We service stretch blow moulding machines that make heat-set plastic bottles.
We need a replacement pneumatic nozzle cylinder: it lowers the blow nozzle onto the preform's neck and brings it the blow air.

1. Volume: 400 a year. Middle price; a stopped machine costs more than the unit, so reliability and repair with hand tools come first.
2. Travel: at least 40 mm down, with one middle position 20 to 25 mm from home where cooling air can escape. The middle position holds against 500 N either way. Every stop is cushioned.
3. Supplies: control air at 6 bar, 8.6 at most, on two 1/4 NPT lines; two 24 V DC signals on DIN 43650 form B plugs. With both signals off, the nozzle goes home.
4. Force at 6 bar: 800 N down and 700 N up, over the whole travel.
5. Blow air: 41.4 bar from an 18 mm tube with a 14 mm bore. The path may have no smaller area than that bore.
6. While blowing, the nozzle presses with 9 kN on a neck sealed at 28 mm, and doesn't lift off one sealed at 40 mm.
7. The machine's 14 mm stretch rod runs along the axis, right through the unit.
8. Mounting: boss 79 mm across and 27 mm long; four M8 screws on a 70.66 mm square; two 8 mm dowels, 24 mm to one side of the axis and 41.6 mm above and below it.
9. Nozzle end: 120 mm ahead of the mounting face at home; M45 x 1.5 behind a 42.2 x 8 mm pilot; bore 36.2 mm, 110 mm deep.
10. The machine's sensor needs a fixed steel face 63.7 mm from the axis, 145 to 160 mm behind the mounting face and 35 mm to either side of centre.
11. Room: 300 mm behind the mounting face. Mass: 8 kg at most.
12. Surroundings: up to 70 °C.
13. We have CNC lathes and mills, presses and a test bench. Suppliers cast, forge, mould, grind, cut and bend sheet, coat, and stock pneumatic parts.

# The design

**Two kinds of air, two jobs**

Control air at 6 bar moves the nozzle; blow air at 41.4 bar tries to lift it off again. On a 28 mm seal, less the 14 mm stretch rod, the blow air pushes up with 462 mm² x 4.14 MPa = 1.9 kN. To hold that and still press with 9 kN, control air alone would need 10,900 N / 0.6 MPa = 18,200 mm², a bore of at least 152 mm. The mounting screws leave 92 mm between them.

So the blow air has to do the clamping. It enters a chamber behind the moving rod, presses on a rear head, and flows to the nozzle through the hollow rod. This also avoids a moving high-pressure hose. The stretch rod runs down the same bore.

**A middle stop that can't drift**

The simple way is one piston, with air trapped on both sides at mid-stroke. With about 2,230 mm² a side and 22 mm of air at 7 bar absolute, each side has a stiffness of about 71 N/mm. A push of 500 N would move the rod 3.5 mm, and the window allows 2.5. Leaks would add to that.

I use a second, floating piston instead. It slides on the rod between the front piston and the rear head, and travels 22.5 mm between two solid faces. This makes three control chambers:

- A, ahead of the front piston, brings everything home.
- C, behind the middle piston, pushes both pistons to the middle stop.
- B, between the two pistons, sends the rod on to 44 mm.

At the middle stop, air in C pushes the middle piston forward with 2,439 N and pulls the head back against it with 1,008 N. The rod therefore resists 1,431 N upward and 1,008 N downward.

**Bores that fit between the screws**

The front bore is 73 mm, the middle bore 80, the blow bore 58, the rod 49.9 and its rear stem 35. At 6 bar:

- Last stage down: B gives 1,934 N, less 1,008 N from C on the head, which leaves 926 N.
- Back to the middle: 1,008 N.
- Home: 2,230 mm² x 0.6 MPa = 1,338 N.

The head is a compromise. At 58 mm it leaves (2,642 - 616) mm² x 4.14 MPa = 8.4 kN on a 28 mm neck, or 9.3 kN with the control air. A 55 mm head would leave 7.3 kN, too little even with the control air. The front bore has to match: at 70.5 mm the last stage would push with only 757 N. A 60 mm head would press harder, but C would then pull back with 1,119 N and the last stage would push with 815 N, which leaves almost nothing for seal friction. A 75 mm front bore would restore the push, but would leave the middle stop a ledge under 2 mm wide, loaded to 10 MPa. Widening the middle bore to 85 mm as well would thin the wall beside the rear screws from 5 to 2.5 mm. Seal friction could use up the 0.3 kN to spare, so the force on the neck must be measured. The middle stop's pad, at 5.1 MPa, or 7.4 at 8.6 bar, must be tested.

**Pads, seals and guides**

Four polyurethane rings, each 5 mm thick, cushion the stops. They spring into grooves and need no glue or screws. At 6 bar the middle stop's pad carries at most 2,439 N on 474 mm², or 5.1 MPa. Slots in the tube's end and notches in the middle piston's nose let air in when the pads are seated.

Each piston has two U-cup seals back to back, because pressure comes from both sides. Ports B and C open into reliefs 2 mm wider than their bores, with ramps, so that seals pass them untouched during assembly. An acetal bushing in the nose and a PTFE ring on the head guide the rod, at least 150 mm apart.

**The joint inside the rod**

The middle piston is trapped between two larger ends, so the rod must come apart. The rear rod screws into the front one with M30 x 1.5, centred by a 35 mm pilot. Tightening to 80 Nm gives about 13 kN (80 / (0.2 x 0.030)), against 9.4 kN from the blow air. Flats on the front rod's collar and two pin holes in the head take the spanners.

**Valves without hoses**

Two 5/2 spring-return valves sit on a drilled manifold on the body. With both coils off, the far valve fills A and the nozzle goes home. Switched on, it vents A and fills C; the near valve fills B. A 3 mm orifice in one muffler throttles the air leaving A and so slows the way down. Valves mounted apart would need three hoses to the cylinder.

**Making 400 a year**

- Body, tube, cap, rods and middle piston are turned from 6061-T6 bar and then milled or drilled. Castings would need tooling and still have every bore cut. Bores and spigots that must line up are cut in one chucking.
- Seal bores in body and tube are honed. Body, tube and rods are hard anodised and polished where seals run; the other aluminium pieces are clear anodised.
- The manifold is milled from flat bar. Its galleries are five straight holes, each closed by a plug.
- Bushings are turned from acetal rod, pads from polyurethane tube, the orifice from brass.
- The sensor's flag is laser-cut steel with one bend, zinc plated.

**What I buy**

Seals, O-rings, snap rings, guide ring, screws, plugs, mufflers, valves and the 18 mm blow fitting are stock items. Grooves and threads follow their sizes.

**Assembly from behind**

1. Bushing, rod seal, snap ring and front pad go into the body.
2. The middle piston, with its bushing, seals and pads, slides onto the rear rod. The front rod is screwed on with primer, sealant and thread locker.
3. This set goes into the body from behind.
4. The tube follows, and its screws also hold the flag. Then come the cap, fitting and gauge plug.
5. Manifold, valves and mufflers go on last. Each chamber is leak-tested.

For repair, two jack screws push the tube off square, and two notches take levers for the cap.

**Check against the brief**

Missed, and not yet in the model below: the relief valves that keep leaking blow air from bursting the control valves. Release waits for them, and for the other weak spots listed below.

- Travel: met, 44 mm (at least 40), with the middle stop at 22.5 mm (20 to 25) and a pad at every stop.
- Holding at the middle: met, 1,008 N against 500 in the weaker direction.
- Supplies and going home with both signals off: met. Each valve has a 1/4 NPT inlet and a 24 V form B coil; at rest they fill A and vent B and C. They are ordered with a rating of 10 bar, to stay above the relief valves.
- Force: 926 N down and 1,008 N up at the weakest stage, before seal friction. To be tested.
- Blow path: met by area. The fitting has 154 mm², and the ring round the stretch rod 226 mm². That ring is only 4 mm wide, so its pressure loss is to be tested.
- 9 kN on a 28 mm neck: 9.3 kN before seal friction. To be tested. On a 40 mm seal 6.7 kN remain, so the nozzle stays down.
- Stretch rod, mounting, nozzle end and sensor face: met. The rod's tightest place has about 0.2 mm of play. The boss is 79 x 27 mm, the M8 square 70.66 mm, and the dowels sit 24 and 41.6 mm off the axis. The tip stands 120 mm out, with M45 x 1.5, a 42.2 x 8 mm pilot and a 36.2 x 110 mm bore. The steel face is 63.7 mm out, 143 to 164 mm back and 42 mm to either side.
- Room: met, 269.3 mm of 300 to the cap screws' heads.
- Mass: estimated at 6.6 kg, to be weighed.
- 70 °C: to be tested, chiefly on pads and seals. The valves must be ordered for it.
- Reliability: not shown, needs an endurance run.
- Repair with hand tools: to be tested, chiefly on the rod joint with its thread locker.
- Price: not costed.

Weak spots, to be settled before release:

- No spring holds the rod up, so it can sink if control air fails. A needs a piloted check valve, unless the buyer confirms that the machine stops first.
- If blow air comes on before the nozzle has landed, the front pad takes about 11 MPa (11.2 kN on 1,046 mm²), with no metal stop behind it; it needs one, or proof that it stands this at 70 °C. Blow air would also drive the nozzle onto a hand, so it must be confirmed that opening the machine's guards cuts off and vents the blow air.
- There is no vent between the head's seals, so blow air that leaks past both reaches chamber C. This could burst the control valves, so C, and B beside the rod joint, must each get a relief valve that opens above 8.6 bar and passes a failed seal's leak below 10 bar. Whether the 6 mm ports are wide enough for that leak must still be worked out.
- The rod joint relies on sealant, without an O-ring; its pilot must get one.
- The tube's wall is only 2.25 mm thick on either side of the cap screws' threads. Hoop stress there is 4.14 x 29 / 4.5 = 27 MPa; fatigue at the threads must still be worked out.
- The blow fitting has only about 9.5 mm of thread in the wall; its torque must be set to suit.

design.py (build123d, millimetres) builds the pieces and their assembly, and ends with product, the parts list, where each made piece names the folder of its shop programs. Its other words: bodies: what moves as one, the first standing still; joins: how the copies of a body hold; joints: a tree, each at 0 in the pose drawn; after: joints that move first; holds_by: the pair that keeps a setting, or hand, or load; flexible: thin and springy; stops: copies that meet at the end of a range; order: each copy with the way it comes from, and how far; show: about six seconds of the product at work; stands: false if it is held, hung or bolted down; mounted: what a wall, door or bench holds; part_of: the larger machine; yearly: how many are made in a year; spec: the ratings, loads, sizes and flows of such a product. Part 1 of 2:

FILE: design.py
"""Three-position blow nozzle cylinder of a stretch blow moulding machine, retracted.

Every piece lies along x, from the rod's tip toward the cap. A profile is a list of (x, diameter),
and a groove is (x of its front wall, width, diameter of its floor).
"""
from math import cos, radians, sin

from build123d import *


# Machine and nozzle interface
BOSS_D, BOSS_L = 79, 27
BOLT_SQUARE = 70.66  # four M8
DOWEL_D, DOWEL_R, DOWEL_ANGLE = 8, 48, 30
DOWEL_DEPTH, DOWEL_DRILL, DOWEL_DRILLED = 10, 7.8, 12  # reamed
PROJECTION = 120
NOZZLE_THREAD, FINE_PITCH = 45, 1.5  # M45 x 1.5
STRETCH_ROD = 14

# Threads: (diameter, pitch, tap drill)
G18, G14, G12 = (9.728, 0.907, 8.8), (13.157, 1.337, 11.8), (20.955, 1.814, 19)  # ISO 228 G1/8, G1/4, G1/2
NPT18, NPT14 = (10.2, 0.941), (13.6, 1.411)  # 1/8 and 1/4 NPT
M3, M6, M8, M8_FINE = (3, 0.5, 2.5), (6, 1, 5), (8, 1.25, 6.8), (8, 1, 7)
M6_CLEAR, M8_CLEAR, M8_CLOSE = 6.6, 9, 8.4

# Cylinder. At 6 bar the first stage pushes with 1431 N and the second with 926 N; the rod comes back to the middle
# with 1008 N and home with 1338 N. Blow air at 41.4 bar pushes on the head with 10300 N; it also pushes back on all
# inside the nozzle's seal, which leaves 5150 N to clamp with if that seal is as large as the rod's tip.
FRONT_BORE, MIDDLE_BORE, BLOW_BORE = 73, 80, 58
STROKE, FIRST_STAGE = 44, 22.5  # pad to pad
PAD_T, PAD_GROOVE, PAD_LIP = 5, 5.2, 1.25  # every pad is sprung into a groove
CUP_L, CUP_ROOM, CUP_FLARE = 6, 0.5, 0.6  # U-cup lip seals; the room in their grooves lets the air in between the lips
CUP_GROOVE = CUP_L + CUP_ROOM
SPIGOT_PLAY = 0.15  # the hard coats take 0.06 of it
BUSH_PLAY, BUSH_GRIP = 0.35, 0.1  # pressing in and the coats close a bushing's play to about 0.2
EDGE = 0.5
LEAD_L, LEAD = 2, 1.5  # lead-in for seals: length, and change of diameter
RAMP_L, RELIEF = 2.5, 2  # ports and slots open into bores wider than a free lip, and a ramp leads on from there

# Body; origin on the mounting face
BODY_D, BODY_L, TOP_FLAT, FLAT = 120, 153.8, 57, 48.9
ROD_D = 49.9
NOSE_BORE, NOSE_FLOOR, NOSE_WALL, BUSH_SEAT = 62, -5, 5, 55
BORE_STEP, SPIGOT_BORE = 92.5, MIDDLE_BORE + RELIEF
BOSS_RELIEF = (-2.5, 2.5, 76)
SEAM = (76.5, 0.7, BODY_D - 0.4)  # where the two chuckings meet
NOSE_RING_GROOVE = (-23, 1.6, 63.2)  # snap ring SB 62
FRONT_PAD_GROOVE = (NOSE_WALL, PAD_GROOVE, FRONT_BORE + 2 * PAD_LIP)
PORTS = (13.5, 88.4, 139.3)  # G1/8 into chambers A, B and C
PORT_B = PORTS[1]
PORT_THROAT, PORT_WALL = 6, 1
THROATS = (NOSE_WALL + PAD_GROOVE + PORT_WALL + PORT_THROAT / 2, *PORTS[1:])  # A's stands back from the pad's groove
RAMP_B, RAMP_C = [x - PORT_THROAT / 2 - 0.3 - RAMP_L for x in PORTS[1:]]  # where the two seal bores end
MANIFOLD_SCREWS = (25.8, 124.9)
# Tapped holes: (thread, depth tapped, depth drilled)
MOUNT_HOLE = (M8, 24, 28)
TUBE_HOLE, PORT_HOLE, MANIFOLD_HOLE = (M8, 20, 24), (G18, 10.7, 12.7), (M6, 11, 13.5)
BOLTS = [(y * BOLT_SQUARE / 2, z * BOLT_SQUARE / 2) for y, z in ((-1, 1), (-1, -1), (1, -1), (1, 1))]
DOWELS = [(DOWEL_R * sin(radians(DOWEL_ANGLE)), z * DOWEL_R * cos(radians(DOWEL_ANGLE))) for z in (1, -1)]
BODY_NOSE = [(-BOSS_L, BOSS_D - 2), (1 - BOSS_L, BOSS_D), (0, BOSS_D), (0, BODY_D - 2 * EDGE), (EDGE, BODY_D)]
BODY_TAIL = [(BODY_L - EDGE, BODY_D), (BODY_L, BODY_D - 2 * EDGE)]
BODY_SEAL_BORE = [(-BOSS_L, NOSE_BORE + LEAD), (LEAD_L - BOSS_L, NOSE_BORE), (NOSE_FLOOR, NOSE_BORE),
                  (NOSE_FLOOR, BUSH_SEAT + 2 * EDGE), (NOSE_FLOOR + EDGE, BUSH_SEAT)]
BODY_MAIN_BORE = [(NOSE_WALL, BUSH_SEAT), (NOSE_WALL, FRONT_BORE), (RAMP_B, FRONT_BORE), (RAMP_B + RAMP_L, FRONT_BORE + RELIEF),
                  (BORE_STEP - EDGE / 2, FRONT_BORE + RELIEF), (BORE_STEP, FRONT_BORE + RELIEF + EDGE), (BORE_STEP, MIDDLE_BORE),
                  (RAMP_C, MIDDLE_BORE), (RAMP_C + RAMP_L, SPIGOT_BORE), (BODY_L - LEAD_L, SPIGOT_BORE), (BODY_L, SPIGOT_BORE + LEAD)]
ROD_SEAL_L, NOSE_RING_T, NOSE_RING_W = 10, 1.5, 2.3
FRONT_BUSH = dict(bore=ROD_D + BUSH_PLAY, outside=BUSH_SEAT + BUSH_GRIP, length=9.5, flange=NOSE_BORE - 1, flange_t=5.7)

# Front rod and piston; origin at the tip
TIP_D, TIP_L, TIP_BORE, TIP_BORE_L = 42.2, 8, 36.2, 110  # the bore's depth
THREAD_END, RELIEF_D, TAPER_START, TAPER_END = 44.5, 42.6, 49.5, 56
AIR_BORE = 22
COLLAR_X = PROJECTION + NOSE_WALL + PAD_T + STROKE
COLLAR_L, COLLAR_FLATS = 8, 60  # a spanner holds the rod here; on the pad, the front seal is 3.3 short of port A
PISTON_L, LIP_L, LIP_D = 22, 2, 68.5
PISTON_X, PISTON_D, PISTON_GROOVE_D = COLLAR_X + COLLAR_L, FRONT_BORE - 0.5, FRONT_BORE - 10
FRONT_ROD_L = PISTON_X + PISTON_L
# The rods are joined with primer, hydraulic sealant and thread locker, and tightened to 80 Nm: 13 kN on the shoulder
# keep the thread still under the 9.4 kN that the blow air puts through the joint
STEM_D, STEM_THREAD, STEM_THREAD_L, PILOT_L = 35, 30, 35, 8  # M30 x 1.5
STEM_FIT = STEM_D - 0.12  # the hard coats take 0.06 of it
RECESS_D, RECESS_LIP_L = 54, 1.5
PISTON_PAD_GROOVE = (FRONT_ROD_L - RECESS_LIP_L - PAD_T, PAD_GROOVE, RECESS_D + 2 * PAD_LIP)
JOINT_X = PISTON_PAD_GROOVE[0] - PILOT_L
SOCKET_X, SOCKET_CORE = JOINT_X - STEM_THREAD_L - 4, STEM_THREAD - 1.5
TIP_GROOVE = (2.5, 2.65, 39)
PISTON_GROOVES = [(x, CUP_GROOVE, PISTON_GROOVE_D) for x in (PISTON_X + LIP_L, FRONT_ROD_L - LIP_L - CUP_GROOVE)]
SOCKET_RELIEF = (SOCKET_X, 4, STEM_THREAD + 0.6)
FRONT_ROD_OUTSIDE = [
    (0, TIP_D - 2 * EDGE), (EDGE, TIP_D), (TIP_L, TIP_D), (TIP_L, NOZZLE_THREAD - 2), (TIP_L + 1, NOZZLE_THREAD),
    (THREAD_END, NOZZLE_THREAD), (THREAD_END + 2, RELIEF_D), (TAPER_START, RELIEF_D), (TAPER_END, ROD_D),
    (COLLAR_X, ROD_D), (COLLAR_X, LIP_D - 2 * EDGE), (COLLAR_X + EDGE, LIP_D),
    (PISTON_X + LIP_L + 1, LIP_D), (PISTON_X + LIP_L + 1, PISTON_D), (FRONT_ROD_L, PISTON_D)]
PISTON_REAR_LIP = (FRONT_ROD_L - LIP_L, LIP_L, LIP_D)
FRONT_ROD_MOUTH = [(0, TIP_BORE + 2 * EDGE), (EDGE, TIP_BORE), (TIP_BORE_L, TIP_BORE), (TIP_BORE_L, AIR_BORE)]
FRONT_ROD_SOCKET = [(SOCKET_X - 3, AIR_BORE), (SOCKET_X, SOCKET_CORE), (SOCKET_X, STEM_THREAD), (JOINT_X, STEM_THREAD),
                    (JOINT_X, STEM_D), (JOINT_X + PILOT_L, STEM_D), (JOINT_X + PILOT_L, RECESS_D), (FRONT_ROD_L, RECESS_D)]

# Middle piston; origin at its nose
MIDDLE_X = FRONT_ROD_L - RECESS_LIP_L - PROJECTION
TUBE_SPIGOT_L = 11.5
CONE_D, CONE_BASE_D, MIDDLE_D, MIDDLE_LIP_D, MIDDLE_LIP_L = RECESS_D - 2, 66, MIDDLE_BORE - 0.6, 52, 2
CROWN_X, CROWN_END = BORE_STEP + FIRST_STAGE + PAD_T - MIDDLE_X, BODY_L - TUBE_SPIGOT_L - PAD_T - MIDDLE_X
STEP_PAD_GROOVE, HOME_PAD_GROOVE = (CROWN_X - PAD_GROOVE, PAD_GROOVE, 63), (CROWN_END, PAD_GROOVE, 49)
MIDDLE_L = CROWN_END + PAD_T + MIDDLE_LIP_L
CROWN_CUP_L, CROWN_LAND, CROWN_WEB = 4.5, 2.3, 1.6
CROWN_GROOVE = CROWN_CUP_L + CUP_ROOM
CROWN_GROOVES = [(CROWN_X + CROWN_LAND + k * (CROWN_GROOVE + CROWN_WEB), CROWN_GROOVE, MIDDLE_BORE - 8) for k in range(2)]
STEM_LIP_L, STEM_SEAT = 4, 39
STEM_GROOVES = [(x, CUP_GROOVE, STEM_D + 8) for x in (STEM_LIP_L, MIDDLE_L - STEM_LIP_L - CUP_GROOVE)]
STEM_BUSH = dict(bore=STEM_FIT + BUSH_PLAY, outside=STEM_SEAT + BUSH_GRIP, length=35)
STEM_BUSH_END = STEM_LIP_L + CUP_GROOVE + STEM_BUSH["length"]
NOTCH_W, NOTCH_DEPTH = 4, 2
MIDDLE_CONE = [(0, CONE_D - 2 * EDGE), (EDGE, CONE_D), (3, CONE_D), (STEP_PAD_GROOVE[0] - 2, CONE_BASE_D),
               (CROWN_X, CONE_BASE_D), (CROWN_X, MIDDLE_D), (CROWN_END, MIDDLE_D)]
MIDDLE_TAIL = [(CROWN_END, MIDDLE_LIP_D), (MIDDLE_L - EDGE, MIDDLE_LIP_D), (MIDDLE_L, MIDDLE_LIP_D - 2 * EDGE)]
MIDDLE_INSIDE = [(0, STEM_SEAT + 1), (STEM_LIP_L + 1, STEM_SEAT + 1), (STEM_LIP_L + 2, STEM_SEAT),
                 (STEM_BUSH_END, STEM_SEAT), (STEM_BUSH_END, STEM_D + 1), (MIDDLE_L, STEM_D + 1)]

# Rear rod and head; origin at the shoulder that seats in the front rod
REAR_ROD_X = JOINT_X - PROJECTION
HEAD_ROOM = 3  # between head and middle piston, with that one home and the rod right out
HEAD_X = MIDDLE_X + MIDDLE_L + HEAD_ROOM + STROKE - REAR_ROD_X
HEAD_L, HEAD_D, HEAD_LIP_D, HEAD_GROOVE_D = 26.6, BLOW_BORE - 0.6, 54, BLOW_BORE - 10
REAR_ROD_END = HEAD_X + HEAD_L
WEAR_L, WEAR_T = 5.6, 1.55
STEM_RELIEF = (-4, 4, STEM_THREAD - 2.4)
HEAD_GROOVES = [(x, CUP_GROOVE, HEAD_GROOVE_D) for x in (HEAD_X + LIP_L, REAR_ROD_END - LIP_L - CUP_GROOVE)]
WEAR_GROOVE = (HEAD_X + (HEAD_L - WEAR_L) / 2, WEAR_L, BLOW_BORE - 2 * WEAR_T - 0.15)
HEAD_REAR_LIP = (REAR_ROD_END - LIP_L, LIP_L, HEAD_LIP_D)
SPANNER_D, SPANNER_DEPTH, SPANNER_R = 6, 9, 17
REAR_ROD_OUTSIDE = [
    (-STEM_THREAD_L, STEM_THREAD - 2), (1 - STEM_THREAD_L, STEM_THREAD), (0, STEM_THREAD), (0, STEM_FIT - LEAD),
    (LEAD_L, STEM_FIT), (HEAD_X, STEM_FIT), (HEAD_X, HEAD_LIP_D), (HEAD_X + LIP_L + 1, HEAD_LIP_D),
    (HEAD_X + LIP_L + 1, HEAD_D), (REAR_ROD_END, HEAD_D)]

# Shock pads of polyurethane, 95 Shore A: (bore, outside). At 6 bar none bears over 5.2 MPa; if the nozzle hasn't landed,
# the blow air adds up to 10 MPa on the front pad, which then gives about 1 mm
FRONT_PAD, PISTON_PAD = (ROD_D + 2, FRONT_PAD_GROOVE[2]), (STEM_D + 2, PISTON_PAD_GROOVE[2])
STEP_PAD, HOME_PAD = (STEP_PAD_GROOVE[2], MIDDLE_D), (HOME_PAD_GROOVE[2], 72)

# Rear tube; origin on the face of its flange
TUBE_D, TUBE_L, FLANGE_T = 83, 97.5, 12.7
TUBE_SPIGOT_D = SPIGOT_BORE - SPIGOT_PLAY
TUBE_GROOVE = (-7.5, 3.3, SPIGOT_BORE - 4)
SLOT_W, SLOT_DEPTH = 10, 2
BLOW_BORE_X = SLOT_DEPTH + EDGE + RAMP_L - TUBE_SPIGOT_L  # the ramp into the bore lies behind the slots
BLOW_X, BLOW_ANGLE, BLOW_SEAT_R, BLOW_SEAT_D = 77.5, 60, 38.5, 33
GAUGE_SEAT_R, GAUGE_SEAT_L, GAUGE_PLUG_L = 39.5, 24, 12
# The cap screws stand in the middle of the tube's wall; each pulls 2.7 kN, and the spigot takes any shear.
# They are tightened to 12 Nm, which puts 7.5 kN, or 130 MPa, under each head
CAP_BOLT_R, CAP_BOLT_ANGLE, CAP_HOLE = 35.25, 25, (M8, 17.5, 21)  # depths
CAP_BOLTS = [(CAP_BOLT_R * sin(a), CAP_BOLT_R * cos(a)) for a in (radians(CAP_BOLT_ANGLE + 90 * k) for k in range(4))]
JACK_R, JACK_ANGLE, JACK_L, JACK_GAP = 46.5, 26, 16, 0.5  # opposite each other, so that the tube comes off square
JACKS = [(r * sin(radians(JACK_ANGLE)), r * cos(radians(JACK_ANGLE))) for r in (JACK_R, -JACK_R)]
LEVER_W, LEVER_DEPTH, LEVER_R, LEVER_ANGLE = 8, 2, 38, 45  # two notches for levering off the cap
TUBE_FRONT = [(-TUBE_SPIGOT_L, TUBE_SPIGOT_D - 2 * EDGE), (EDGE - TUBE_SPIGOT_L, TUBE_SPIGOT_D), (0, TUBE_SPIGOT_D),
              (0, BODY_D - 2 * EDGE), (EDGE, BODY_D)]
TUBE_REAR = [(FLANGE_T - EDGE, BODY_D), (FLANGE_T, BODY_D - 2 * EDGE), (FLANGE_T, TUBE_D), (TUBE_L - EDGE, TUBE_D),
             (TUBE_L, TUBE_D - 2 * EDGE)]
TUBE_INSIDE = [(-TUBE_SPIGOT_L, BLOW_BORE + RELIEF + EDGE), (EDGE / 2 - TUBE_SPIGOT_L, BLOW_BORE + RELIEF),
               (BLOW_BORE_X - RAMP_L, BLOW_BORE + RELIEF), (BLOW_BORE_X, BLOW_BORE),
               (TUBE_L - LEAD_L, BLOW_BORE), (TUBE_L, BLOW_BORE + LEAD)]

# Cap; origin on the face that meets the tube
CAP_T = 10
CAP_SPIGOT_D, CAP_SPIGOT_L, CAP_BOSS_D, CAP_BOSS_X = BLOW_BORE - SPIGOT_PLAY, 8.5, 32, -24.5
CAP_GROOVE = (-6.3, 2.65, 55)
GLAND_D, CAP_SEAT, WIPER_D, WIPER_X, WIPER_L, CAP_RING_T, CAP_RING_W = 22.5, 17, 22, 2, 5, 1, 1.75
CAP_SEAL_GROOVE = (CAP_BOSS_X + 2, CUP_GROOVE, STRETCH_ROD + 10)
CAP_RING_GROOVE = (WIPER_X + WIPER_L, 1.1, 22.6)  # snap ring SB 22, which has no lugs to touch the stretch rod
CAP_BUSH = dict(bore=STRETCH_ROD + BUSH_PLAY, outside=CAP_SEAT + BUSH_GRIP, length=16, flange=GLAND_D - 1, flange_t=1.5)
CAP_BUSH_X = CAP_SEAL_GROOVE[0] + CUP_GROOVE + CAP_BUSH["flange_t"]
PRY_W, PRY_L, PRY_DEPTH = 6, 32, 4.5  # slot for levering out ring and wiper
CAP_FRONT = [(CAP_BOSS_X, CAP_BOSS_D - 2), (CAP_BOSS_X + 1, CAP_BOSS_D), (-CAP_SPIGOT_L, CAP_BOSS_D),
             (-CAP_SPIGOT_L, CAP_SPIGOT_D - 2 * EDGE), (EDGE - CAP_SPIGOT_L, CAP_SPIGOT_D), (0, CAP_SPIGOT_D),
             (0, TUBE_D - 2 * EDGE), (EDGE, TUBE_D)]
CAP_REAR = [(CAP_T - EDGE, TUBE_D), (CAP_T, TUBE_D - 2 * EDGE)]
CAP_GLAND = [(CAP_BOSS_X, GLAND_D + 2 * EDGE), (CAP_BOSS_X + EDGE, GLAND_D), (CAP_BUSH_X, GLAND_D),
             (CAP_BUSH_X, CAP_SEAT + 2 * EDGE), (CAP_BUSH_X + EDGE, CAP_SEAT)]
CAP_WIPER_BORE = [(WIPER_X, CAP_SEAT), (WIPER_X, WIPER_D), (CAP_T - EDGE, WIPER_D), (CAP_T, WIPER_D + 2 * EDGE)]

# Sensor flag; origin on the axis, on the back of the tube's flange
FLAG_T, FLAG_R, FLAG_H, FLAG_OUT, FLAG_IN, FLAG_LEG, FLAG_ARC = 1.5, 2.5, 85.7, 63.7, 25.5, 25.3, 42.5
FLAG_CORNER = 1.5

# Manifold; origin on its underside, over the mounting face
MANIFOLD_FRONT, MANIFOLD_STEP, MANIFOLD_REAR = 3, 43, 150
MANIFOLD_W, DECK_H, MANIFOLD_H = 62, 25.4, 33.4
VALVE_X, VALVE_Y = 76.8, 18.5
OUTLET = PORT_B - VALVE_X  # valve ports 2 and 4, either side of port 1
VALVE_SCREWS, VALVE_HOLE = ((-22, -7.6), (22, 7.6)), (M3, 8.5, 11)
GALLERY_Y, GALLERY_Z, GALLERY_PLUG_L, GALLERY_THREAD_L = 17, 6.5, 8, 9.5  # DIN 906 M8 x 1 plugs
PLUG_ROOM = 13.3  # the cross galleries pass behind the end plugs' threads
CROSS_A, CROSS_C = MANIFOLD_FRONT + PLUG_ROOM, MANIFOLD_REAR - PLUG_ROOM
RISER_SHIFT = 0.4  # toward the ports, to stay inside their O-rings
RISERS = (CROSS_A - RISER_SHIFT, PORT_B, CROSS_C + RISER_SHIFT)
PORT_RING, VALVE_RING, FACE_CORD, RING_SEAT_DEPTH = 11, 13, 2, 1.5
SCREW_SEAT_D, SCREW_SEAT_Z = 11, 16  # height above the underside
VALVE_SEATS = [(VALVE_X + x, y) for y in (VALVE_Y, -VALVE_Y) for x in (-OUTLET, OUTLET)]
VALVE_FEEDS = [(VALVE_X - OUTLET, GALLERY_Y), (PORT_B, GALLERY_Y), (PORT_B, -GALLERY_Y)]  # port 2 of the near valve is blind
VALVE_HOLES = [(VALVE_X + x, side + y) for side in (VALVE_Y, -VALVE_Y) for x, y in VALVE_SCREWS]
OVERRUN, GALLERY_POINT = 4, 1.27  # past the cross hole, and the drill's point
GALLERIES = [  # mouth (x, y), the way it faces, depth
    ((MANIFOLD_FRONT, GALLERY_Y), (-1, 0, 0), VALVE_X - OUTLET - MANIFOLD_FRONT + OVERRUN),
    ((MANIFOLD_REAR, GALLERY_Y), (1, 0, 0), MANIFOLD_REAR - PORT_B + OVERRUN),
    ((CROSS_A, MANIFOLD_W / 2), (0, 1, 0), MANIFOLD_W / 2 + OVERRUN),
    ((CROSS_C, MANIFOLD_W / 2), (0, 1, 0), MANIFOLD_W / 2 + OVERRUN),
    ((PORT_B, -MANIFOLD_W / 2), (0, -1, 0), MANIFOLD_W / 2 + OVERRUN)]
GALLERY_MOUTHS = [Plane((x, y, GALLERY_Z), z_dir=way).location for (x, y), way, _ in GALLERIES]

# Solenoid valve; origin on its underside, below port 1
VALVE_W, VALVE_H, VALVE_FRONT, VALVE_REAR, COVER_T = 20, 36, -28, 32, 5
PILOT_END, PILOT_Z, PILOT_H, PILOT_W = 60, 7, 39, 22  # pilot and coil stand proud on the near side
COIL_FRONT, COIL_END, COIL_Z, COIL_TOP = 37, 92, 44, 71
COIL_FOOT_Z, BLOCK_X, COIL_SEAM = 52, COIL_END - 12, 0.6  # seams over the coil's foot and before its terminal block
EXHAUST, EXHAUST_L, INLET_L, SCREW_SINK = 18, 7, 10, 3  # depths
SPOOL_D, SPOOL_Z, SPOOL_SHIFT, LAND, WAY_D = 10, 16, 9, 4, 5  # pilot and return spring stay undrawn
SPOOL_LANDS = [SPOOL_SHIFT * k for k in (-1.5, 0.5, 2.5)]
COVER_SCREWS = ((-6.5, VALVE_H - 4.5), (6.5, 4.5))

TERMINALS = ((-5.5, 60, 90), (5.5, 60, 90), (0, 50, 0))  # DIN 43650 form B, 11 mm pattern: two coil leads and earth, as y, z, turn
MUFFLER_D, MUFFLER_H, PIPE_THREAD_L = 11.5, 32, 6
MUFFLER_BORE = 7
ORIFICE_D, ORIFICE_T, ORIFICE_BORE = MUFFLER_BORE + 0.08, 4, 3  # knurled, and pressed into a muffler's stud

LOW = (Align.CENTER, Align.CENTER, Align.MIN)
HIGH = (Align.CENTER, Align.CENTER, Align.MAX)
CORNER = (Align.MIN, Align.CENTER, Align.MIN)


def section(profile):
    """Half the section of a round piece, to be revolved about x."""
    with BuildSketch() as sketch:
        Polygon(*[(x, d / 2) for x, d in profile], align=None)
    return sketch.sketch

def cut_grooves(grooves, from_d):
    for x, width, d in grooves:
        revolve(section([(x, d), (x + width, d), (x + width, from_d), (x, from_d)]), Axis.X, mode=Mode.SUBTRACT)


def cut_flats():
    """The bottom flat and the far side's flat, shared by body and tube."""
    split(bisect_by=Plane.XY.offset(-FLAT), keep=Keep.TOP)
    split(bisect_by=Plane.XZ.offset(-FLAT), keep=Keep.TOP)


def tapped_hole(size, tapped, drilled):
    CounterBoreHole(size[2] / 2, size[0] / 2, tapped, depth=drilled)


def on_face(x, way, points):
    """Places on a face across the axis; way is +1 if it looks toward the cap."""
    return [Plane((x, y, z), z_dir=(way, 0, 0)).location for y, z in points]


def make_body():
    with BuildPart() as body:
        revolve(section(BODY_NOSE + BODY_TAIL + (BODY_SEAL_BORE + BODY_MAIN_BORE)[::-1]), Axis.X)
        cut_grooves([BOSS_RELIEF, SEAM], BODY_D + 1)
        cut_grooves([NOSE_RING_GROOVE, FRONT_PAD_GROOVE], ROD_D)
        cut_flats()
        split(bisect_by=Plane.XY.offset(TOP_FLAT), keep=Keep.BOTTOM)
        with Locations(on_face(0, -1, BOLTS)):
            tapped_hole(*MOUNT_HOLE)
        with Locations(on_face(0, -1, DOWELS)):
            CounterBoreHole(DOWEL_DRILL / 2, DOWEL_D / 2, DOWEL_DEPTH, depth=DOWEL_DRILLED)
        with Locations(on_face(BODY_L, 1, BOLTS)):
            tapped_hole(*TUBE_HOLE)
        with Locations([(x, 0, TOP_FLAT) for x in PORTS]):
            tapped_hole(*PORT_HOLE)
        with Locations([(x, 0, TOP_FLAT) for x in THROATS]):
            Hole(PORT_THROAT / 2, TOP_FLAT - ROD_D / 2)
        with Locations([(x, 0, TOP_FLAT) for x in MANIFOLD_SCREWS]):
            tapped_hole(*MANIFOLD_HOLE)
    return body.part


def make_front_rod():
    with BuildPart() as rod:
        revolve(section(FRONT_ROD_OUTSIDE + (FRONT_ROD_MOUTH + FRONT_ROD_SOCKET)[::-1]), Axis.X)
        cut_grooves([TIP_GROOVE, *PISTON_GROOVES, PISTON_REAR_LIP], FRONT_BORE)
        cut_grooves([SOCKET_RELIEF, PISTON_PAD_GROOVE], AIR_BORE)
        with Locations([Rot(turn, 0, 0) * Pos(COLLAR_X, 0, COLLAR_FLATS / 2) for turn in (0, 180)]):
            Box(COLLAR_L, LIP_D, LIP_D, align=CORNER, mode=Mode.SUBTRACT)
    return rod.part


def make_rear_rod():
    with BuildPart() as rod:
        revolve(section(REAR_ROD_OUTSIDE + [(REAR_ROD_END, AIR_BORE), (-STEM_THREAD_L, AIR_BORE)]), Axis.X)
        cut_grooves([STEM_RELIEF, *HEAD_GROOVES, WEAR_GROOVE, HEAD_REAR_LIP], BLOW_BORE)
        with Locations(on_face(REAR_ROD_END, 1, [(0, SPANNER_R), (0, -SPANNER_R)])):
            Hole(SPANNER_D / 2, SPANNER_DEPTH)
    return rod.part


def make_middle_piston():
    with BuildPart() as piston:
        revolve(section(MIDDLE_CONE + MIDDLE_TAIL + MIDDLE_INSIDE[::-1]), Axis.X)
        cut_grooves([STEP_PAD_GROOVE, *CROWN_GROOVES, HOME_PAD_GROOVE], MIDDLE_BORE)
        cut_grooves(STEM_GROOVES, STEM_D)
        with BuildSketch(Plane.YZ):  # notches let the air past the pad
            Rectangle(MIDDLE_BORE, NOTCH_W)
            Rectangle(NOTCH_W, MIDDLE_BORE)
        extrude(amount=NOTCH_DEPTH, mode=Mode.SUBTRACT)
    return piston.part


GAUGE_SEAT = Pos(BLOW_X, 0, GAUGE_SEAT_R)
BLOW_SEAT = Rot(-BLOW_ANGLE, 0, 0) * Pos(BLOW_X, 0, BLOW_SEAT_R)


def make_tube():
    with BuildPart() as tube:
        revolve(section(TUBE_FRONT + TUBE_REAR + TUBE_INSIDE[::-1]), Axis.X)
        cut_grooves([TUBE_GROOVE], BODY_D)
        cut_flats()
        with BuildSketch(Plane.YZ.offset(-TUBE_SPIGOT_L)):  # slots let the air past the pad
            Rectangle(BODY_D, SLOT_W)
            Rectangle(SLOT_W, BODY_D)
        extrude(amount=SLOT_DEPTH, mode=Mode.SUBTRACT)
        with Locations(on_face(0, -1, BOLTS)):
            Hole(M8_CLEAR / 2, FLANGE_T)
        with Locations(on_face(0, -1, JACKS)):
            Hole(M8[0] / 2, FLANGE_T)
        with Locations(on_face(TUBE_L, 1, CAP_BOLTS)):
            tapped_hole(*CAP_HOLE)
        with BuildSketch(Plane.YZ.offset(TUBE_L)):
            with PolarLocations(LEVER_R + LEVER_W / 2, 2, 90 - LEVER_ANGLE):
                SlotCenterToCenter(LEVER_W, LEVER_W)
        extrude(amount=-LEVER_DEPTH, mode=Mode.SUBTRACT)
        with Locations(GAUGE_SEAT):
            Box(GAUGE_SEAT_L, TUBE_D, TUBE_D, align=LOW, mode=Mode.SUBTRACT)
            Hole(G14[0] / 2, GAUGE_SEAT_R)
        with Locations(BLOW_SEAT):
            Cylinder(BLOW_SEAT_D / 2, TUBE_D, align=LOW, mode=Mode.SUBTRACT)
            Hole(G12[0] / 2, BLOW_SEAT_R)
    return tube.part


def make_cap():
    with BuildPart() as cap:
        revolve(section(CAP_FRONT + CAP_REAR + (CAP_GLAND + CAP_WIPER_BORE)[::-1]), Axis.X)
        cut_grooves([CAP_GROOVE], TUBE_D)
        cut_grooves([CAP_SEAL_GROOVE, CAP_RING_GROOVE], STRETCH_ROD)
        with Locations(on_face(CAP_T, 1, CAP_BOLTS)):
            Hole(M8_CLOSE / 2, CAP_T)
        with BuildSketch(Plane.YZ.offset(CAP_T)):
            SlotOverall(PRY_L, PRY_W, rotation=90)
        extrude(amount=-PRY_DEPTH, mode=Mode.SUBTRACT)
    return cap.part


def make_manifold():
    with BuildPart() as manifold:
        with Locations((MANIFOLD_FRONT, 0, 0)):
            Box(MANIFOLD_REAR - MANIFOLD_FRONT, MANIFOLD_W, DECK_H, align=CORNER)
            Box(MANIFOLD_STEP - MANIFOLD_FRONT, MANIFOLD_W, MANIFOLD_H, align=CORNER)
        for mouth, (_, _, depth) in zip(GALLERY_MOUTHS, GALLERIES):
            with Locations(mouth):
                tapped_hole(M8_FINE, GALLERY_THREAD_L, depth)
            with Locations(mouth * Pos(0, 0, -depth)):
                Cone(0, M8_FINE[2] / 2, GALLERY_POINT, align=HIGH, mode=Mode.SUBTRACT)
        with Locations([Pos(x, 0, 0) * Rot(180, 0, 0) for x in PORTS]):
            Hole(PORT_RING / 2 + FACE_CORD, RING_SEAT_DEPTH)
        with Locations([Pos(x, 0, 0) * Rot(180, 0, 0) for x in RISERS]):
            Hole(PORT_THROAT / 2, GALLERY_Z)
        with Locations([(x, y, DECK_H) for x, y in VALVE_SEATS]):
            Hole(VALVE_RING / 2 + FACE_CORD, RING_SEAT_DEPTH)
        with Locations([(x, y, DECK_H) for x, y in VALVE_FEEDS]):
            Hole(PORT_THROAT / 2, DECK_H - GALLERY_Z)
        with Locations([(x, y, DECK_H) for x, y in VALVE_HOLES]):
            tapped_hole(*VALVE_HOLE)
        with Locations([(x, 0, MANIFOLD_H) for x in MANIFOLD_SCREWS]):
            CounterBoreHole(M6_CLEAR / 2, SCREW_SEAT_D / 2, MANIFOLD_H - SCREW_SEAT_Z)
    return manifold.part


def make_flag():
    with BuildPart() as flag:
        with BuildSketch():
            with BuildLine():
                FilletPolyline((0, -FLAG_IN), (0, FLAG_T - FLAG_OUT), (FLAG_T - FLAG_LEG, FLAG_T - FLAG_OUT), radius=FLAG_R)
                offset(amount=FLAG_T, side=Side.LEFT)
            make_face()
        extrude(amount=FLAG_H / 2, both=True)
        fillet(flag.edges().filter_by(Axis.Y).group_by(Axis.X)[0] + flag.edges().filter_by(Axis.X).group_by(Axis.Y)[-1], FLAG_CORNER)
        with BuildSketch(Plane.YZ):
            Circle(FLAG_ARC)
            with Locations(BOLTS[:2]):
                Circle(M8_CLEAR / 2)
        extrude(amount=FLAG_T, mode=Mode.SUBTRACT)
    return flag.part


def bush_profile(bore, outside, length, flange=None, flange_t=0):
    """The outside and the inside of a bushing; its sleeve runs from x = 0."""
    start = [(-flange_t, flange), (0, flange)] if flange else []
    return (start + [(0, outside), (length - 1, outside), (length, outside - 0.6)],
            [(-flange_t, bore), (length - 0.3, bore), (length, bore + 0.6)])


def bushing(sizes):
    outside, inside = bush_profile(**sizes)
    with BuildPart() as bush:
        revolve(section(outside + inside[::-1]), Axis.X)
    return bush.part


def make_front_bushing():
    return bushing(FRONT_BUSH)


def make_stem_bushing():
    return bushing(STEM_BUSH)


def make_cap_bushing():
    return bushing(CAP_BUSH)


def ring(bore, outside, thickness, gap=0):
    """A flat ring on z = 0, split if it has a gap."""
    with BuildPart() as flat:
        with BuildSketch():
            Circle(outside / 2)
            Circle(bore / 2, mode=Mode.SUBTRACT)
            if gap:
                Rectangle(outside, gap, align=(Align.MIN, Align.CENTER), mode=Mode.SUBTRACT)
        extrude(amount=thickness)
    return flat.part


def make_front_pad():
    return ring(*FRONT_PAD, PAD_T)


def make_piston_pad():
    return ring(*PISTON_PAD, PAD_T)


def make_step_pad():
    return ring(*STEP_PAD, PAD_T)


def make_home_pad():
    return ring(*HOME_PAD, PAD_T)


def make_orifice():
    return ring(ORIFICE_BORE, ORIFICE_D, ORIFICE_T)


# Bought parts

def make_cup_seal(bore, outside, length=CUP_L):
    """A U-cup with its heel on x = 0; its lips are drawn free, and face the pressure at +x."""
    lip, root, heel = (outside - bore) * 0.2, (outside - bore) * 0.35, length * 0.45
    with BuildPart() as seal:
        revolve(section([(0, bore), (length - 1, bore - 2 * CUP_FLARE), (length, bore), (length, bore + lip),
                         (heel, bore + root), (heel, outside - root), (length, outside - lip), (length, outside),
                         (length - 1, outside + 2 * CUP_FLARE), (0, outside)]), Axis.X)
    return seal.part


def make_rod_seal():
    """Sealing lips at +x, and a wiper lip that passes through the retaining ring."""
    bore, outside, length = ROD_D, NOSE_BORE, ROD_SEAL_L
    with BuildPart() as seal:
        revolve(section([(0, outside), (0, bore + 8), (-3.5, bore + 2), (-3.5, bore - CUP_FLARE), (0, bore + 1),
                         (length / 2, bore), (length - 1, bore - 2 * CUP_FLARE), (length, bore), (length, bore + 4),
                         (length - 4, bore + 6), (length, outside - 4), (length, outside),
                         (length - 1, outside + 2 * CUP_FLARE)]), Axis.X)
    return seal.part


def make_wiper():
    bore, outside = STRETCH_ROD, WIPER_D + CUP_FLARE
    with BuildPart() as wiper:
        revolve(section([(0, bore + 1), (WIPER_L, bore + 1), (WIPER_L + 2, bore - CUP_FLARE), (WIPER_L + 2, bore + 1.5),
                         (WIPER_L, bore + 4), (WIPER_L, outside), (0, outside)]), Axis.X)
    return wiper.part


def make_o_ring(bore, cord):
    with BuildPart() as o_ring:
        Torus((bore + cord) / 2, cord / 2)
    return o_ring.part


def cut_socket(z, across_flats, depth):
    with BuildSketch(Plane.XY.offset(z)) as socket:
        RegularPolygon(across_flats / 2, 6, major_radius=False)
    extrude(socket.sketch, amount=-depth, mode=Mode.SUBTRACT)


def make_cap_screw(d, length):
    """ISO 4762."""
    head, key = {3: (5.5, 2.5), 6: (10, 5), 8: (13, 6)}[d]
    with BuildPart() as screw:
        Cylinder(head / 2, d, align=LOW)
        Cylinder(d / 2, length, align=HIGH)
        ends = screw.edges().filter_by(GeomType.CIRCLE).sort_by(Axis.Z)
        chamfer([ends[0], ends[-1]], d * 0.075)
        cut_socket(d, key, d * 0.55)
    return screw.part

def make_socket_plug(d, length, key, collar=None):
    """A set screw or a pipe plug; its thread runs down from z = 0."""
    with BuildPart() as plug:
        Cylinder(d / 2, length, align=HIGH)
        if collar:
            Cylinder(collar[0] / 2, collar[1], align=LOW)
        chamfer(plug.edges().filter_by(GeomType.CIRCLE).sort_by(Axis.Z)[0], 0.6)
        cut_socket(collar[1] if collar else 0, key, min(length * 0.6, key))
    return plug.part

def make_blow_fitting():
    """ISO 8434-1 stud coupling, 18 L tube on G1/2, with its nut."""
    with BuildPart() as fitting:
        with BuildSketch(Plane.XY.offset(11)):
            RegularPolygon(32 / 2, 6, major_radius=False)
        extrude(amount=18)
        Cone(46, 10, 35, align=LOW, mode=Mode.INTERSECT)
        with BuildSketch(Plane.XY.offset(2)):
            RegularPolygon(27 / 2, 6, major_radius=False)
        extrude(amount=7)
        Cylinder(26 / 2, 11, align=LOW)
        Cylinder(G12[0] / 2, 14, align=HIGH)
        with Locations((0, 0, 29)):
            CounterBoreHole(14 / 2, 18 / 2, 15)
    return fitting.part


def make_muffler():
    with BuildPart() as muffler:
        Cylinder(MUFFLER_D / 2, MUFFLER_H, align=LOW)
        fillet(muffler.edges().sort_by(Axis.Z)[-1], 1.5)
        with BuildSketch():
            RegularPolygon(12 / 2, 6, major_radius=False)
        extrude(amount=4)
        Cylinder(NPT18[0] / 2, PIPE_THREAD_L, align=HIGH)
        with Locations((0, 0, MUFFLER_H - 2)):
            Cylinder(MUFFLER_BORE / 2, MUFFLER_H + PIPE_THREAD_L, align=HIGH, mode=Mode.SUBTRACT)
        with Locations([Pos(0, 0, 8 + 4 * row) * Rot(0, 0, 30 * row + 60 * k) for row in range(6) for k in range(3)]):
            Cylinder(0.9, MUFFLER_D + 1, rotation=(0, 90, 0), mode=Mode.SUBTRACT)
    return muffler.part


def make_valve_body():
    """Ports 3, 1 and 5 on top, 2 and 4 below; the pilot's block stands behind."""
    with BuildPart() as valve:
        with Locations((VALVE_FRONT, 0, 0)):
            Box(VALVE_REAR - VALVE_FRONT, VALVE_W, VALVE_H, align=CORNER)
        with BuildSketch(Plane.XZ.offset(-VALVE_W / 2)):
            Polygon((VALVE_REAR, PILOT_Z), (PILOT_END - 5, PILOT_Z), (PILOT_END - 5, 26), (PILOT_END, 26),
                    (PILOT_END, PILOT_H), (VALVE_REAR, PILOT_H), align=None)
        extrude(amount=PILOT_W)
        with BuildSketch():  # flutes between the ribs
            with Locations([(x, y * (VALVE_W / 2 + 1.2)) for x in (-16, -3, 11, 18, 28.5) for y in (-1, 1)]):
                Circle(2.2)
        extrude(amount=VALVE_H, mode=Mode.SUBTRACT)
        with Locations(Plane((VALVE_FRONT, 0, SPOOL_Z), z_dir=(-1, 0, 0))):
            Hole(SPOOL_D / 2, SPOOL_LANDS[-1] + LAND / 2 - VALVE_FRONT)
        with Locations((0, 0, VALVE_H)):
            CounterBoreHole(WAY_D / 2, NPT14[0] / 2, INLET_L, depth=VALVE_H - SPOOL_Z)
        with Locations((-EXHAUST, 0, VALVE_H), (EXHAUST, 0, VALVE_H)):
            CounterBoreHole(WAY_D / 2, NPT18[0] / 2, EXHAUST_L, depth=VALVE_H - SPOOL_Z)
        with Locations((-SPOOL_SHIFT, 0, 0), (SPOOL_SHIFT, 0, 0)):
            Hole(WAY_D / 2, SPOOL_Z)
        with Locations([(x, y, VALVE_H) for x, y in VALVE_SCREWS]):
            CounterBoreHole(1.7, 2.9, SCREW_SINK)
        with Locations([(x, y * 1.3, 0) for x, y in VALVE_SCREWS]):  # windows at the screws' feet
            Box(4, 5, 10, align=LOW, mode=Mode.SUBTRACT)
        with BuildSketch(Plane.XZ):  # side mounting holes
            with Locations((0, 5), (10, VALVE_H - 5)):
                Circle(1.7)
        extrude(amount=VALVE_W, both=True, mode=Mode.SUBTRACT)
        with Locations(Plane((PILOT_END - 7, VALVE_W / 2 - PILOT_W, 30), z_dir=(0, -1, 0))):  # pilot exhaust
            Hole(1.5, 2)
    return valve.part


def make_valve_cover():
    with BuildPart() as cover:
        with Locations((VALVE_FRONT - COVER_T, 0, 0)):
            Box(COVER_T, VALVE_W, VALVE_H, align=CORNER)
        fillet(cover.edges().filter_by(Axis.Z).group_by(Axis.X)[0], 1)
        with Locations(on_face(VALVE_FRONT - COVER_T, -1, COVER_SCREWS)):
            Hole(2, 2)
    return cover.part


def make_valve_screw_head():
    with BuildPart() as head:
        Cylinder(2, 2, align=HIGH)
        cut_socket(0, 1.5, 1)
    return head.part


def make_valve_spool():
    """At rest 1 is open to 2, and 4 to 5; shifted forward, 1 to 4, and 2 to 3."""
    with BuildPart() as spool:
        with Locations(Plane((VALVE_FRONT + SPOOL_SHIFT, 0, SPOOL_Z), z_dir=(1, 0, 0))):
            Cylinder(2, SPOOL_LANDS[-1] - VALVE_FRONT - SPOOL_SHIFT, align=LOW)
        with Locations([(x, 0, SPOOL_Z) for x in SPOOL_LANDS]):
            Cylinder(SPOOL_D / 2 - 0.015, LAND, rotation=(0, 90, 0))
    return spool.part


def make_valve_coil():
    near = VALVE_W / 2 - PILOT_W
    with BuildPart() as coil:
        with BuildSketch(Plane.XZ.offset(-VALVE_W / 2)):
            Polygon((COIL_FRONT, PILOT_H), (PILOT_END, PILOT_H), (PILOT_END, COIL_Z), (COIL_END, COIL_Z),
                    (COIL_END, COIL_TOP), (COIL_FRONT, COIL_TOP), align=None)
        extrude(amount=PILOT_W)
        fillet(coil.edges().filter_by(Axis.Z).group_by(Axis.X)[0], 2.5)
        for side in (near, VALVE_W / 2):
            with Locations((COIL_FRONT, side, COIL_FOOT_Z)):
                Box(PILOT_END - COIL_FRONT, 2 * COIL_SEAM, COIL_SEAM, align=CORNER, mode=Mode.SUBTRACT)
            with Locations((BLOCK_X, side, COIL_Z)):
                Box(COIL_SEAM, 2 * COIL_SEAM, COIL_TOP - COIL_Z, align=CORNER, mode=Mode.SUBTRACT)
        with BuildSketch(Plane.XY.offset(COIL_Z)):  # the winding swells on the near side
            Polygon((PILOT_END - 7, 0), (PILOT_END - 7, near), (PILOT_END, near - 3), (BLOCK_X, near - 3), (BLOCK_X, 0), align=None)
        extrude(amount=COIL_TOP - COIL_Z - 3)
        with Locations((BLOCK_X, near + PILOT_W / 2, COIL_TOP)):  # clip of the terminal block
            Box(9, PILOT_W, 2.5, align=CORNER)
        with Locations((COIL_FRONT + 25, 0, COIL_TOP)):  # shallow pocket behind the override
            Box(3, 8, 1, align=HIGH, mode=Mode.SUBTRACT)
        with Locations((COIL_FRONT + 13, 0, COIL_TOP)):  # recessed manual override
            CounterBoreHole(2, 5, 4, depth=5)
    return coil.part


def make_valve_terminal():
    with BuildPart() as blade:
        Box(11, 6.3, 0.8, align=(Align.MIN, Align.CENTER, Align.CENTER))
    return blade.part


# Places along the cylinder
AXIS_Z = FLAT
TIP_X = -PROJECTION
TUBE_X = BODY_L
CAP_X = TUBE_X + TUBE_L
FLAG_X = TUBE_X + FLANGE_T
ROD_SEAL_X = NOSE_RING_GROOVE[0] + NOSE_RING_GROOVE[1]
VALVE_Z = AXIS_Z + TOP_FLAT + DECK_H
ALONG = Rot(0, 90, 0)  # turns a part's z toward the cap
MANIFOLD = Pos(0, 0, AXIS_Z + TOP_FLAT)
FAR, NEAR = VALVES = [Pos(VALVE_X, y, VALVE_Z) for y in (VALVE_Y, -VALVE_Y)]


def at(x, y=0, z=0):
    return Pos(x, y, AXIS_Z + z)


def back_to_back(x, grooves):
    """Two cups, heel toward heel, each in the middle of its groove until the air seats it."""
    front, rear = grooves
    return [at(x + front[0] + front[1] - CUP_ROOM / 2) * Rot(0, 0, 180), at(x + rear[0] + CUP_ROOM / 2)]


def in_groove(x, groove):
    return at(x + groove[0] + groove[1] / 2) * ALONG


if __name__ == "__main__":
    piston_seal = make_cup_seal(PISTON_GROOVE_D, FRONT_BORE)
    head_seal = make_cup_seal(HEAD_GROOVE_D, BLOW_BORE)
    crown_seal = make_cup_seal(CROWN_GROOVES[0][2], MIDDLE_BORE, CROWN_CUP_L)
    stem_seal = make_cup_seal(STEM_D, STEM_GROOVES[0][2])
    port_ring, valve_ring = make_o_ring(PORT_RING, FACE_CORD), make_o_ring(VALVE_RING, FACE_CORD)
    tube_screw, cap_screw = make_cap_screw(8, 30), make_cap_screw(8, 25)
    manifold_screw, valve_screw = make_cap_screw(6, 25), make_cap_screw(3, 40)
    jack_screw, gallery_plug = make_socket_plug(8, JACK_L, 4), make_socket_plug(8, GALLERY_PLUG_L, 4)
    valve_body, cover, spool, coil = make_valve_body(), make_valve_cover(), make_valve_spool(), make_valve_coil()
    terminal, screw_head, muffler = make_valve_terminal(), make_valve_screw_head(), make_muffler()
    ring_z = RING_SEAT_DEPTH / 2
    assembly = Compound(children=[
        at(0) * make_body(),  # Body-1
        at(NOSE_FLOOR) * make_front_bushing(),  # Front bushing-1
        at(ROD_SEAL_X) * make_rod_seal(),  # Rod seal-1
        at(NOSE_RING_GROOVE[0]) * ALONG * ring(NOSE_RING_GROOVE[2] - 2 * NOSE_RING_W, NOSE_RING_GROOVE[2], NOSE_RING_T, gap=10),  # Nose ring-1
        at(NOSE_WALL) * ALONG * make_front_pad(),  # Front pad-1
        at(TIP_X) * make_front_rod(),  # Front rod-1
        in_groove(TIP_X, TIP_GROOVE) * make_o_ring(TIP_GROOVE[2], 2),  # Tip O-ring-1
        *[place * piston_seal for place in back_to_back(TIP_X, PISTON_GROOVES)],  # Piston seal
        at(MIDDLE_X - PAD_T) * ALONG * make_piston_pad(),  # Piston pad-1
        at(REAR_ROD_X) * make_rear_rod(),  # Rear rod-1
        *[place * head_seal for place in back_to_back(REAR_ROD_X, HEAD_GROOVES)],  # Head seal
        at(REAR_ROD_X + WEAR_GROOVE[0] + 0.1) * ALONG * ring(WEAR_GROOVE[2], WEAR_GROOVE[2] + 2 * WEAR_T, WEAR_L - 0.2, gap=2),  # Wear ring-1
        at(MIDDLE_X) * make_middle_piston(),  # Middle piston-1
        at(MIDDLE_X + STEM_BUSH_END - STEM_BUSH["length"]) * make_stem_bushing(),  # Stem bushing-1
        *[place * stem_seal for place in back_to_back(MIDDLE_X, STEM_GROOVES)],  # Stem seal
        *[place * crown_seal for place in back_to_back(MIDDLE_X, CROWN_GROOVES)],  # Middle seal
        at(MIDDLE_X + CROWN_X - PAD_T) * ALONG * make_step_pad(),  # Step pad-1
        at(MIDDLE_X + HOME_PAD_GROOVE[0]) * ALONG * make_home_pad(),  # Home pad-1
        at(TUBE_X) * make_tube(),  # Tube-1
        in_groove(TUBE_X, TUBE_GROOVE) * make_o_ring(TUBE_GROOVE[2], 2.5),  # Tube O-ring-1
        at(FLAG_X) * make_flag(),  # Flag-1
        *[at(FLAG_X + (FLAG_T if y < 0 else 0), y, z) * ALONG * tube_screw for y, z in BOLTS],  # Tube screw
        *[at(TUBE_X + JACK_GAP + JACK_L, y, z) * ALONG * jack_screw for y, z in JACKS],  # Jack screw
        at(TUBE_X) * BLOW_SEAT * make_blow_fitting(),  # Blow fitting-1
        at(TUBE_X) * GAUGE_SEAT * make_socket_plug(G14[0], GAUGE_PLUG_L, 6, collar=(18, 3)),  # Gauge plug-1
        at(CAP_X) * make_cap(),  # Cap-1
        in_groove(CAP_X, CAP_GROOVE) * make_o_ring(CAP_GROOVE[2], 2),  # Cap O-ring-1
        at(CAP_X + CAP_BUSH_X) * make_cap_bushing(),  # Cap bushing-1
        at(CAP_X + CAP_SEAL_GROOVE[0] + CUP_GROOVE - CUP_ROOM / 2) * Rot(0, 0, 180) * make_cup_seal(STRETCH_ROD, CAP_SEAL_GROOVE[2]),  # Cap seal-1
        at(CAP_X + WIPER_X) * make_wiper(),  # Wiper-1
        at(CAP_X + CAP_RING_GROOVE[0]) * ALONG * ring(CAP_RING_GROOVE[2] - 2 * CAP_RING_W, CAP_RING_GROOVE[2], CAP_RING_T, gap=5),  # Cap ring-1
        *[at(CAP_X + CAP_T, y, z) * ALONG * cap_screw for y, z in CAP_BOLTS],  # Cap screw
        MANIFOLD * make_manifold(),  # Manifold-1
        *[MANIFOLD * mouth * gallery_plug for mouth in GALLERY_MOUTHS],  # Gallery plug
        *[MANIFOLD * Pos(x, 0, ring_z) * port_ring for x in PORTS],  # Port O-ring
        *[MANIFOLD * Pos(x, 0, SCREW_SEAT_Z) * manifold_screw for x in MANIFOLD_SCREWS],  # Manifold screw
        *[Pos(x, y, VALVE_Z - ring_z) * valve_ring for x, y in VALVE_SEATS],  # Valve O-ring
        *[valve * valve_body for valve in VALVES],  # Valve body
        *[valve * cover for valve in VALVES],  # Valve cover
        *[valve * place * screw_head for valve in VALVES for place in on_face(VALVE_FRONT - COVER_T, -1, COVER_SCREWS)],  # Valve cover screw
        *[valve * spool for valve in VALVES],  # Valve spool
        *[valve * coil for valve in VALVES],  # Valve coil
        *[valve * Pos(COIL_END, y, z) * Rot(turn, 0, 0) * terminal for valve in VALVES for y, z, turn in TERMINALS],  # Valve terminal
        *[Pos(x, y, VALVE_Z + VALVE_H - SCREW_SINK) * valve_screw for x, y in VALVE_HOLES],  # Valve screw
        FAR * Pos(-EXHAUST, 0, VALVE_H - PIPE_THREAD_L) * make_orifice(),  # Orifice-1
        *[valve * Pos(x, 0, VALVE_H) * muffler for valve, x in ((FAR, -EXHAUST), (FAR, EXHAUST), (NEAR, EXHAUST))],  # Muffler
        NEAR * Pos(-EXHAUST, 0, VALVE_H) * make_socket_plug(NPT18[0], PIPE_THREAD_L, 4.8),  # Exhaust plug-1
    ])


def thread(size, start, end, male=False):
    return {"male": male, "d": size[0], "pitch": size[1], "from": list(start), "to": list(end)}


def stud(size, length):
    return [thread(size, (0, 0, 0), (0, 0, -length), male=True)]


def made(folder, material, finish, **more):
    return {"folder": folder, "material": material, "finish": finish, **more}


def seal(name):
    return {"bought": "polyurethane " + name, "material": "TPU", "finish": "#2f62b5 rubber"}


def copies(name, count):
    return [f"{name}-{k + 1}" for k in range(count)]


def put(names, way, travel):
    return {"put": [names] if isinstance(names, str) else names, "from": list(way), "travel": travel}


def valve_unit(k):
    return [f"Valve {part}-{k}" for part in ("body", "cover", "spool", "coil")] + \
        copies("Valve cover screw", 2 * k)[-2:] + copies("Valve terminal", 3 * k)[-3:]


ALLOY, ACETAL, NITRILE, URETHANE = "aluminium 6061-T6", "acetal (POM)", "rubber NBR", "TPU"
VALVE = "5/2 solenoid air valve 24 V DC 5.4 W, internal pilot, spring return, 1/4 NPT, DIN 43650 B"  # ordered for 10 bar
FRONT, REAR, UP = (-1, 0, 0), (1, 0, 0), (0, 0, 1)
BLOW_WAY = Vector(0, sin(radians(BLOW_ANGLE)), cos(radians(BLOW_ANGLE)))
LOCKED = [("Tube screw", 4, "Body-1"), ("Manifold screw", 2, "Body-1"), ("Cap screw", 4, "Tube-1"), ("Jack screw", 2, "Tube-1"),
          ("Valve screw", 4, "Manifold-1"), ("Gallery plug", 5, "Manifold-1")]
ON_AXIS = [0, 0, AXIS_Z]
INLETS = [[VALVE_X, y, VALVE_Z + VALVE_H - 2] for y in (VALVE_Y, -VALVE_Y)]
CHAMBERS = [[x, 0, AXIS_Z + r] for x, r in zip(PORTS, (32, 32, 38))]

product = {
    "name": "Three-position blow nozzle cylinder",
    "yearly": 400,
    "part_of": "stretch blow moulding machine",
    "stands": False, "mounted": ["Body-1"],
    "pieces": {
        "Body": made("body", ALLOY, "#2e2925 anodised aluminium"),
        "Front rod": made("front_rod", ALLOY, "#77704f anodised aluminium", threads=[
            thread((STEM_THREAD, FINE_PITCH), (JOINT_X, 0, 0), (SOCKET_X + SOCKET_RELIEF[1], 0, 0)),
            thread((NOZZLE_THREAD, FINE_PITCH), (TIP_L, 0, 0), (THREAD_END, 0, 0), male=True)]),
        "Rear rod": made("rear_rod", ALLOY, "#77704f anodised aluminium", threads=[
            thread((STEM_THREAD, FINE_PITCH), (-STEM_THREAD_L, 0, 0), (STEM_RELIEF[0], 0, 0), male=True)]),
        "Middle piston": made("middle_piston", ALLOY, "anodised aluminium"),
        "Tube": made("tube", ALLOY, "#2e2925 anodised aluminium"),
        "Cap": made("cap", ALLOY, "#d5d6da anodised aluminium"),
        "Manifold": made("manifold", ALLOY, "#dcdae0 anodised aluminium"),
        "Flag": made("flag", "structural steel S355", "#cdb98a zinc steel"),
        "Front bushing": made("front_bushing", ACETAL, "#e6e0c4 plastic"),
        "Stem bushing": made("stem_bushing", ACETAL, "#e6e0c4 plastic"),
        "Cap bushing": made("cap_bushing", ACETAL, "#e6e0c4 plastic"),
        "Front pad": made("front_pad", URETHANE, "black rubber"),
        "Piston pad": made("piston_pad", URETHANE, "black rubber"),
        "Step pad": made("step_pad", URETHANE, "black rubber"),
        "Home pad": made("home_pad", URETHANE, "black rubber"),
        "Orifice": made("orifice", "brass C360", "brass"),
        "Rod seal": seal("rod seal with wiper lip 50 x 62 x 10/13.5"),
        "Piston seal": seal("U-cup seal 63 x 73 x 6"),
        "Head seal": seal("U-cup seal 48 x 58 x 6"),
        "Middle seal": seal("U-cup seal 72 x 80 x 4.5"),
        "Stem seal": seal("U-cup seal 35 x 43 x 6"),
        "Cap seal": seal("U-cup seal 14 x 24 x 6"),
        "Wiper": seal("rod wiper 14 x 22 x 7"),
        "Wear ring": {"bought": "split PTFE guide ring 54.9 x 58 x 5.4", "material": "PTFE", "finish": "#55504a plastic", "flexible": True},
        "Nose ring": {"bought": "snap ring for bores SB 62", "material": "spring steel", "finish": "steel", "flexible": True},
        "Cap ring": {"bought": "snap ring for bores SB 22", "material": "spring steel", "finish": "blackened steel", "flexible": True},
        "Tip O-ring": {"bought": "ORING 39x2", "material": NITRILE},
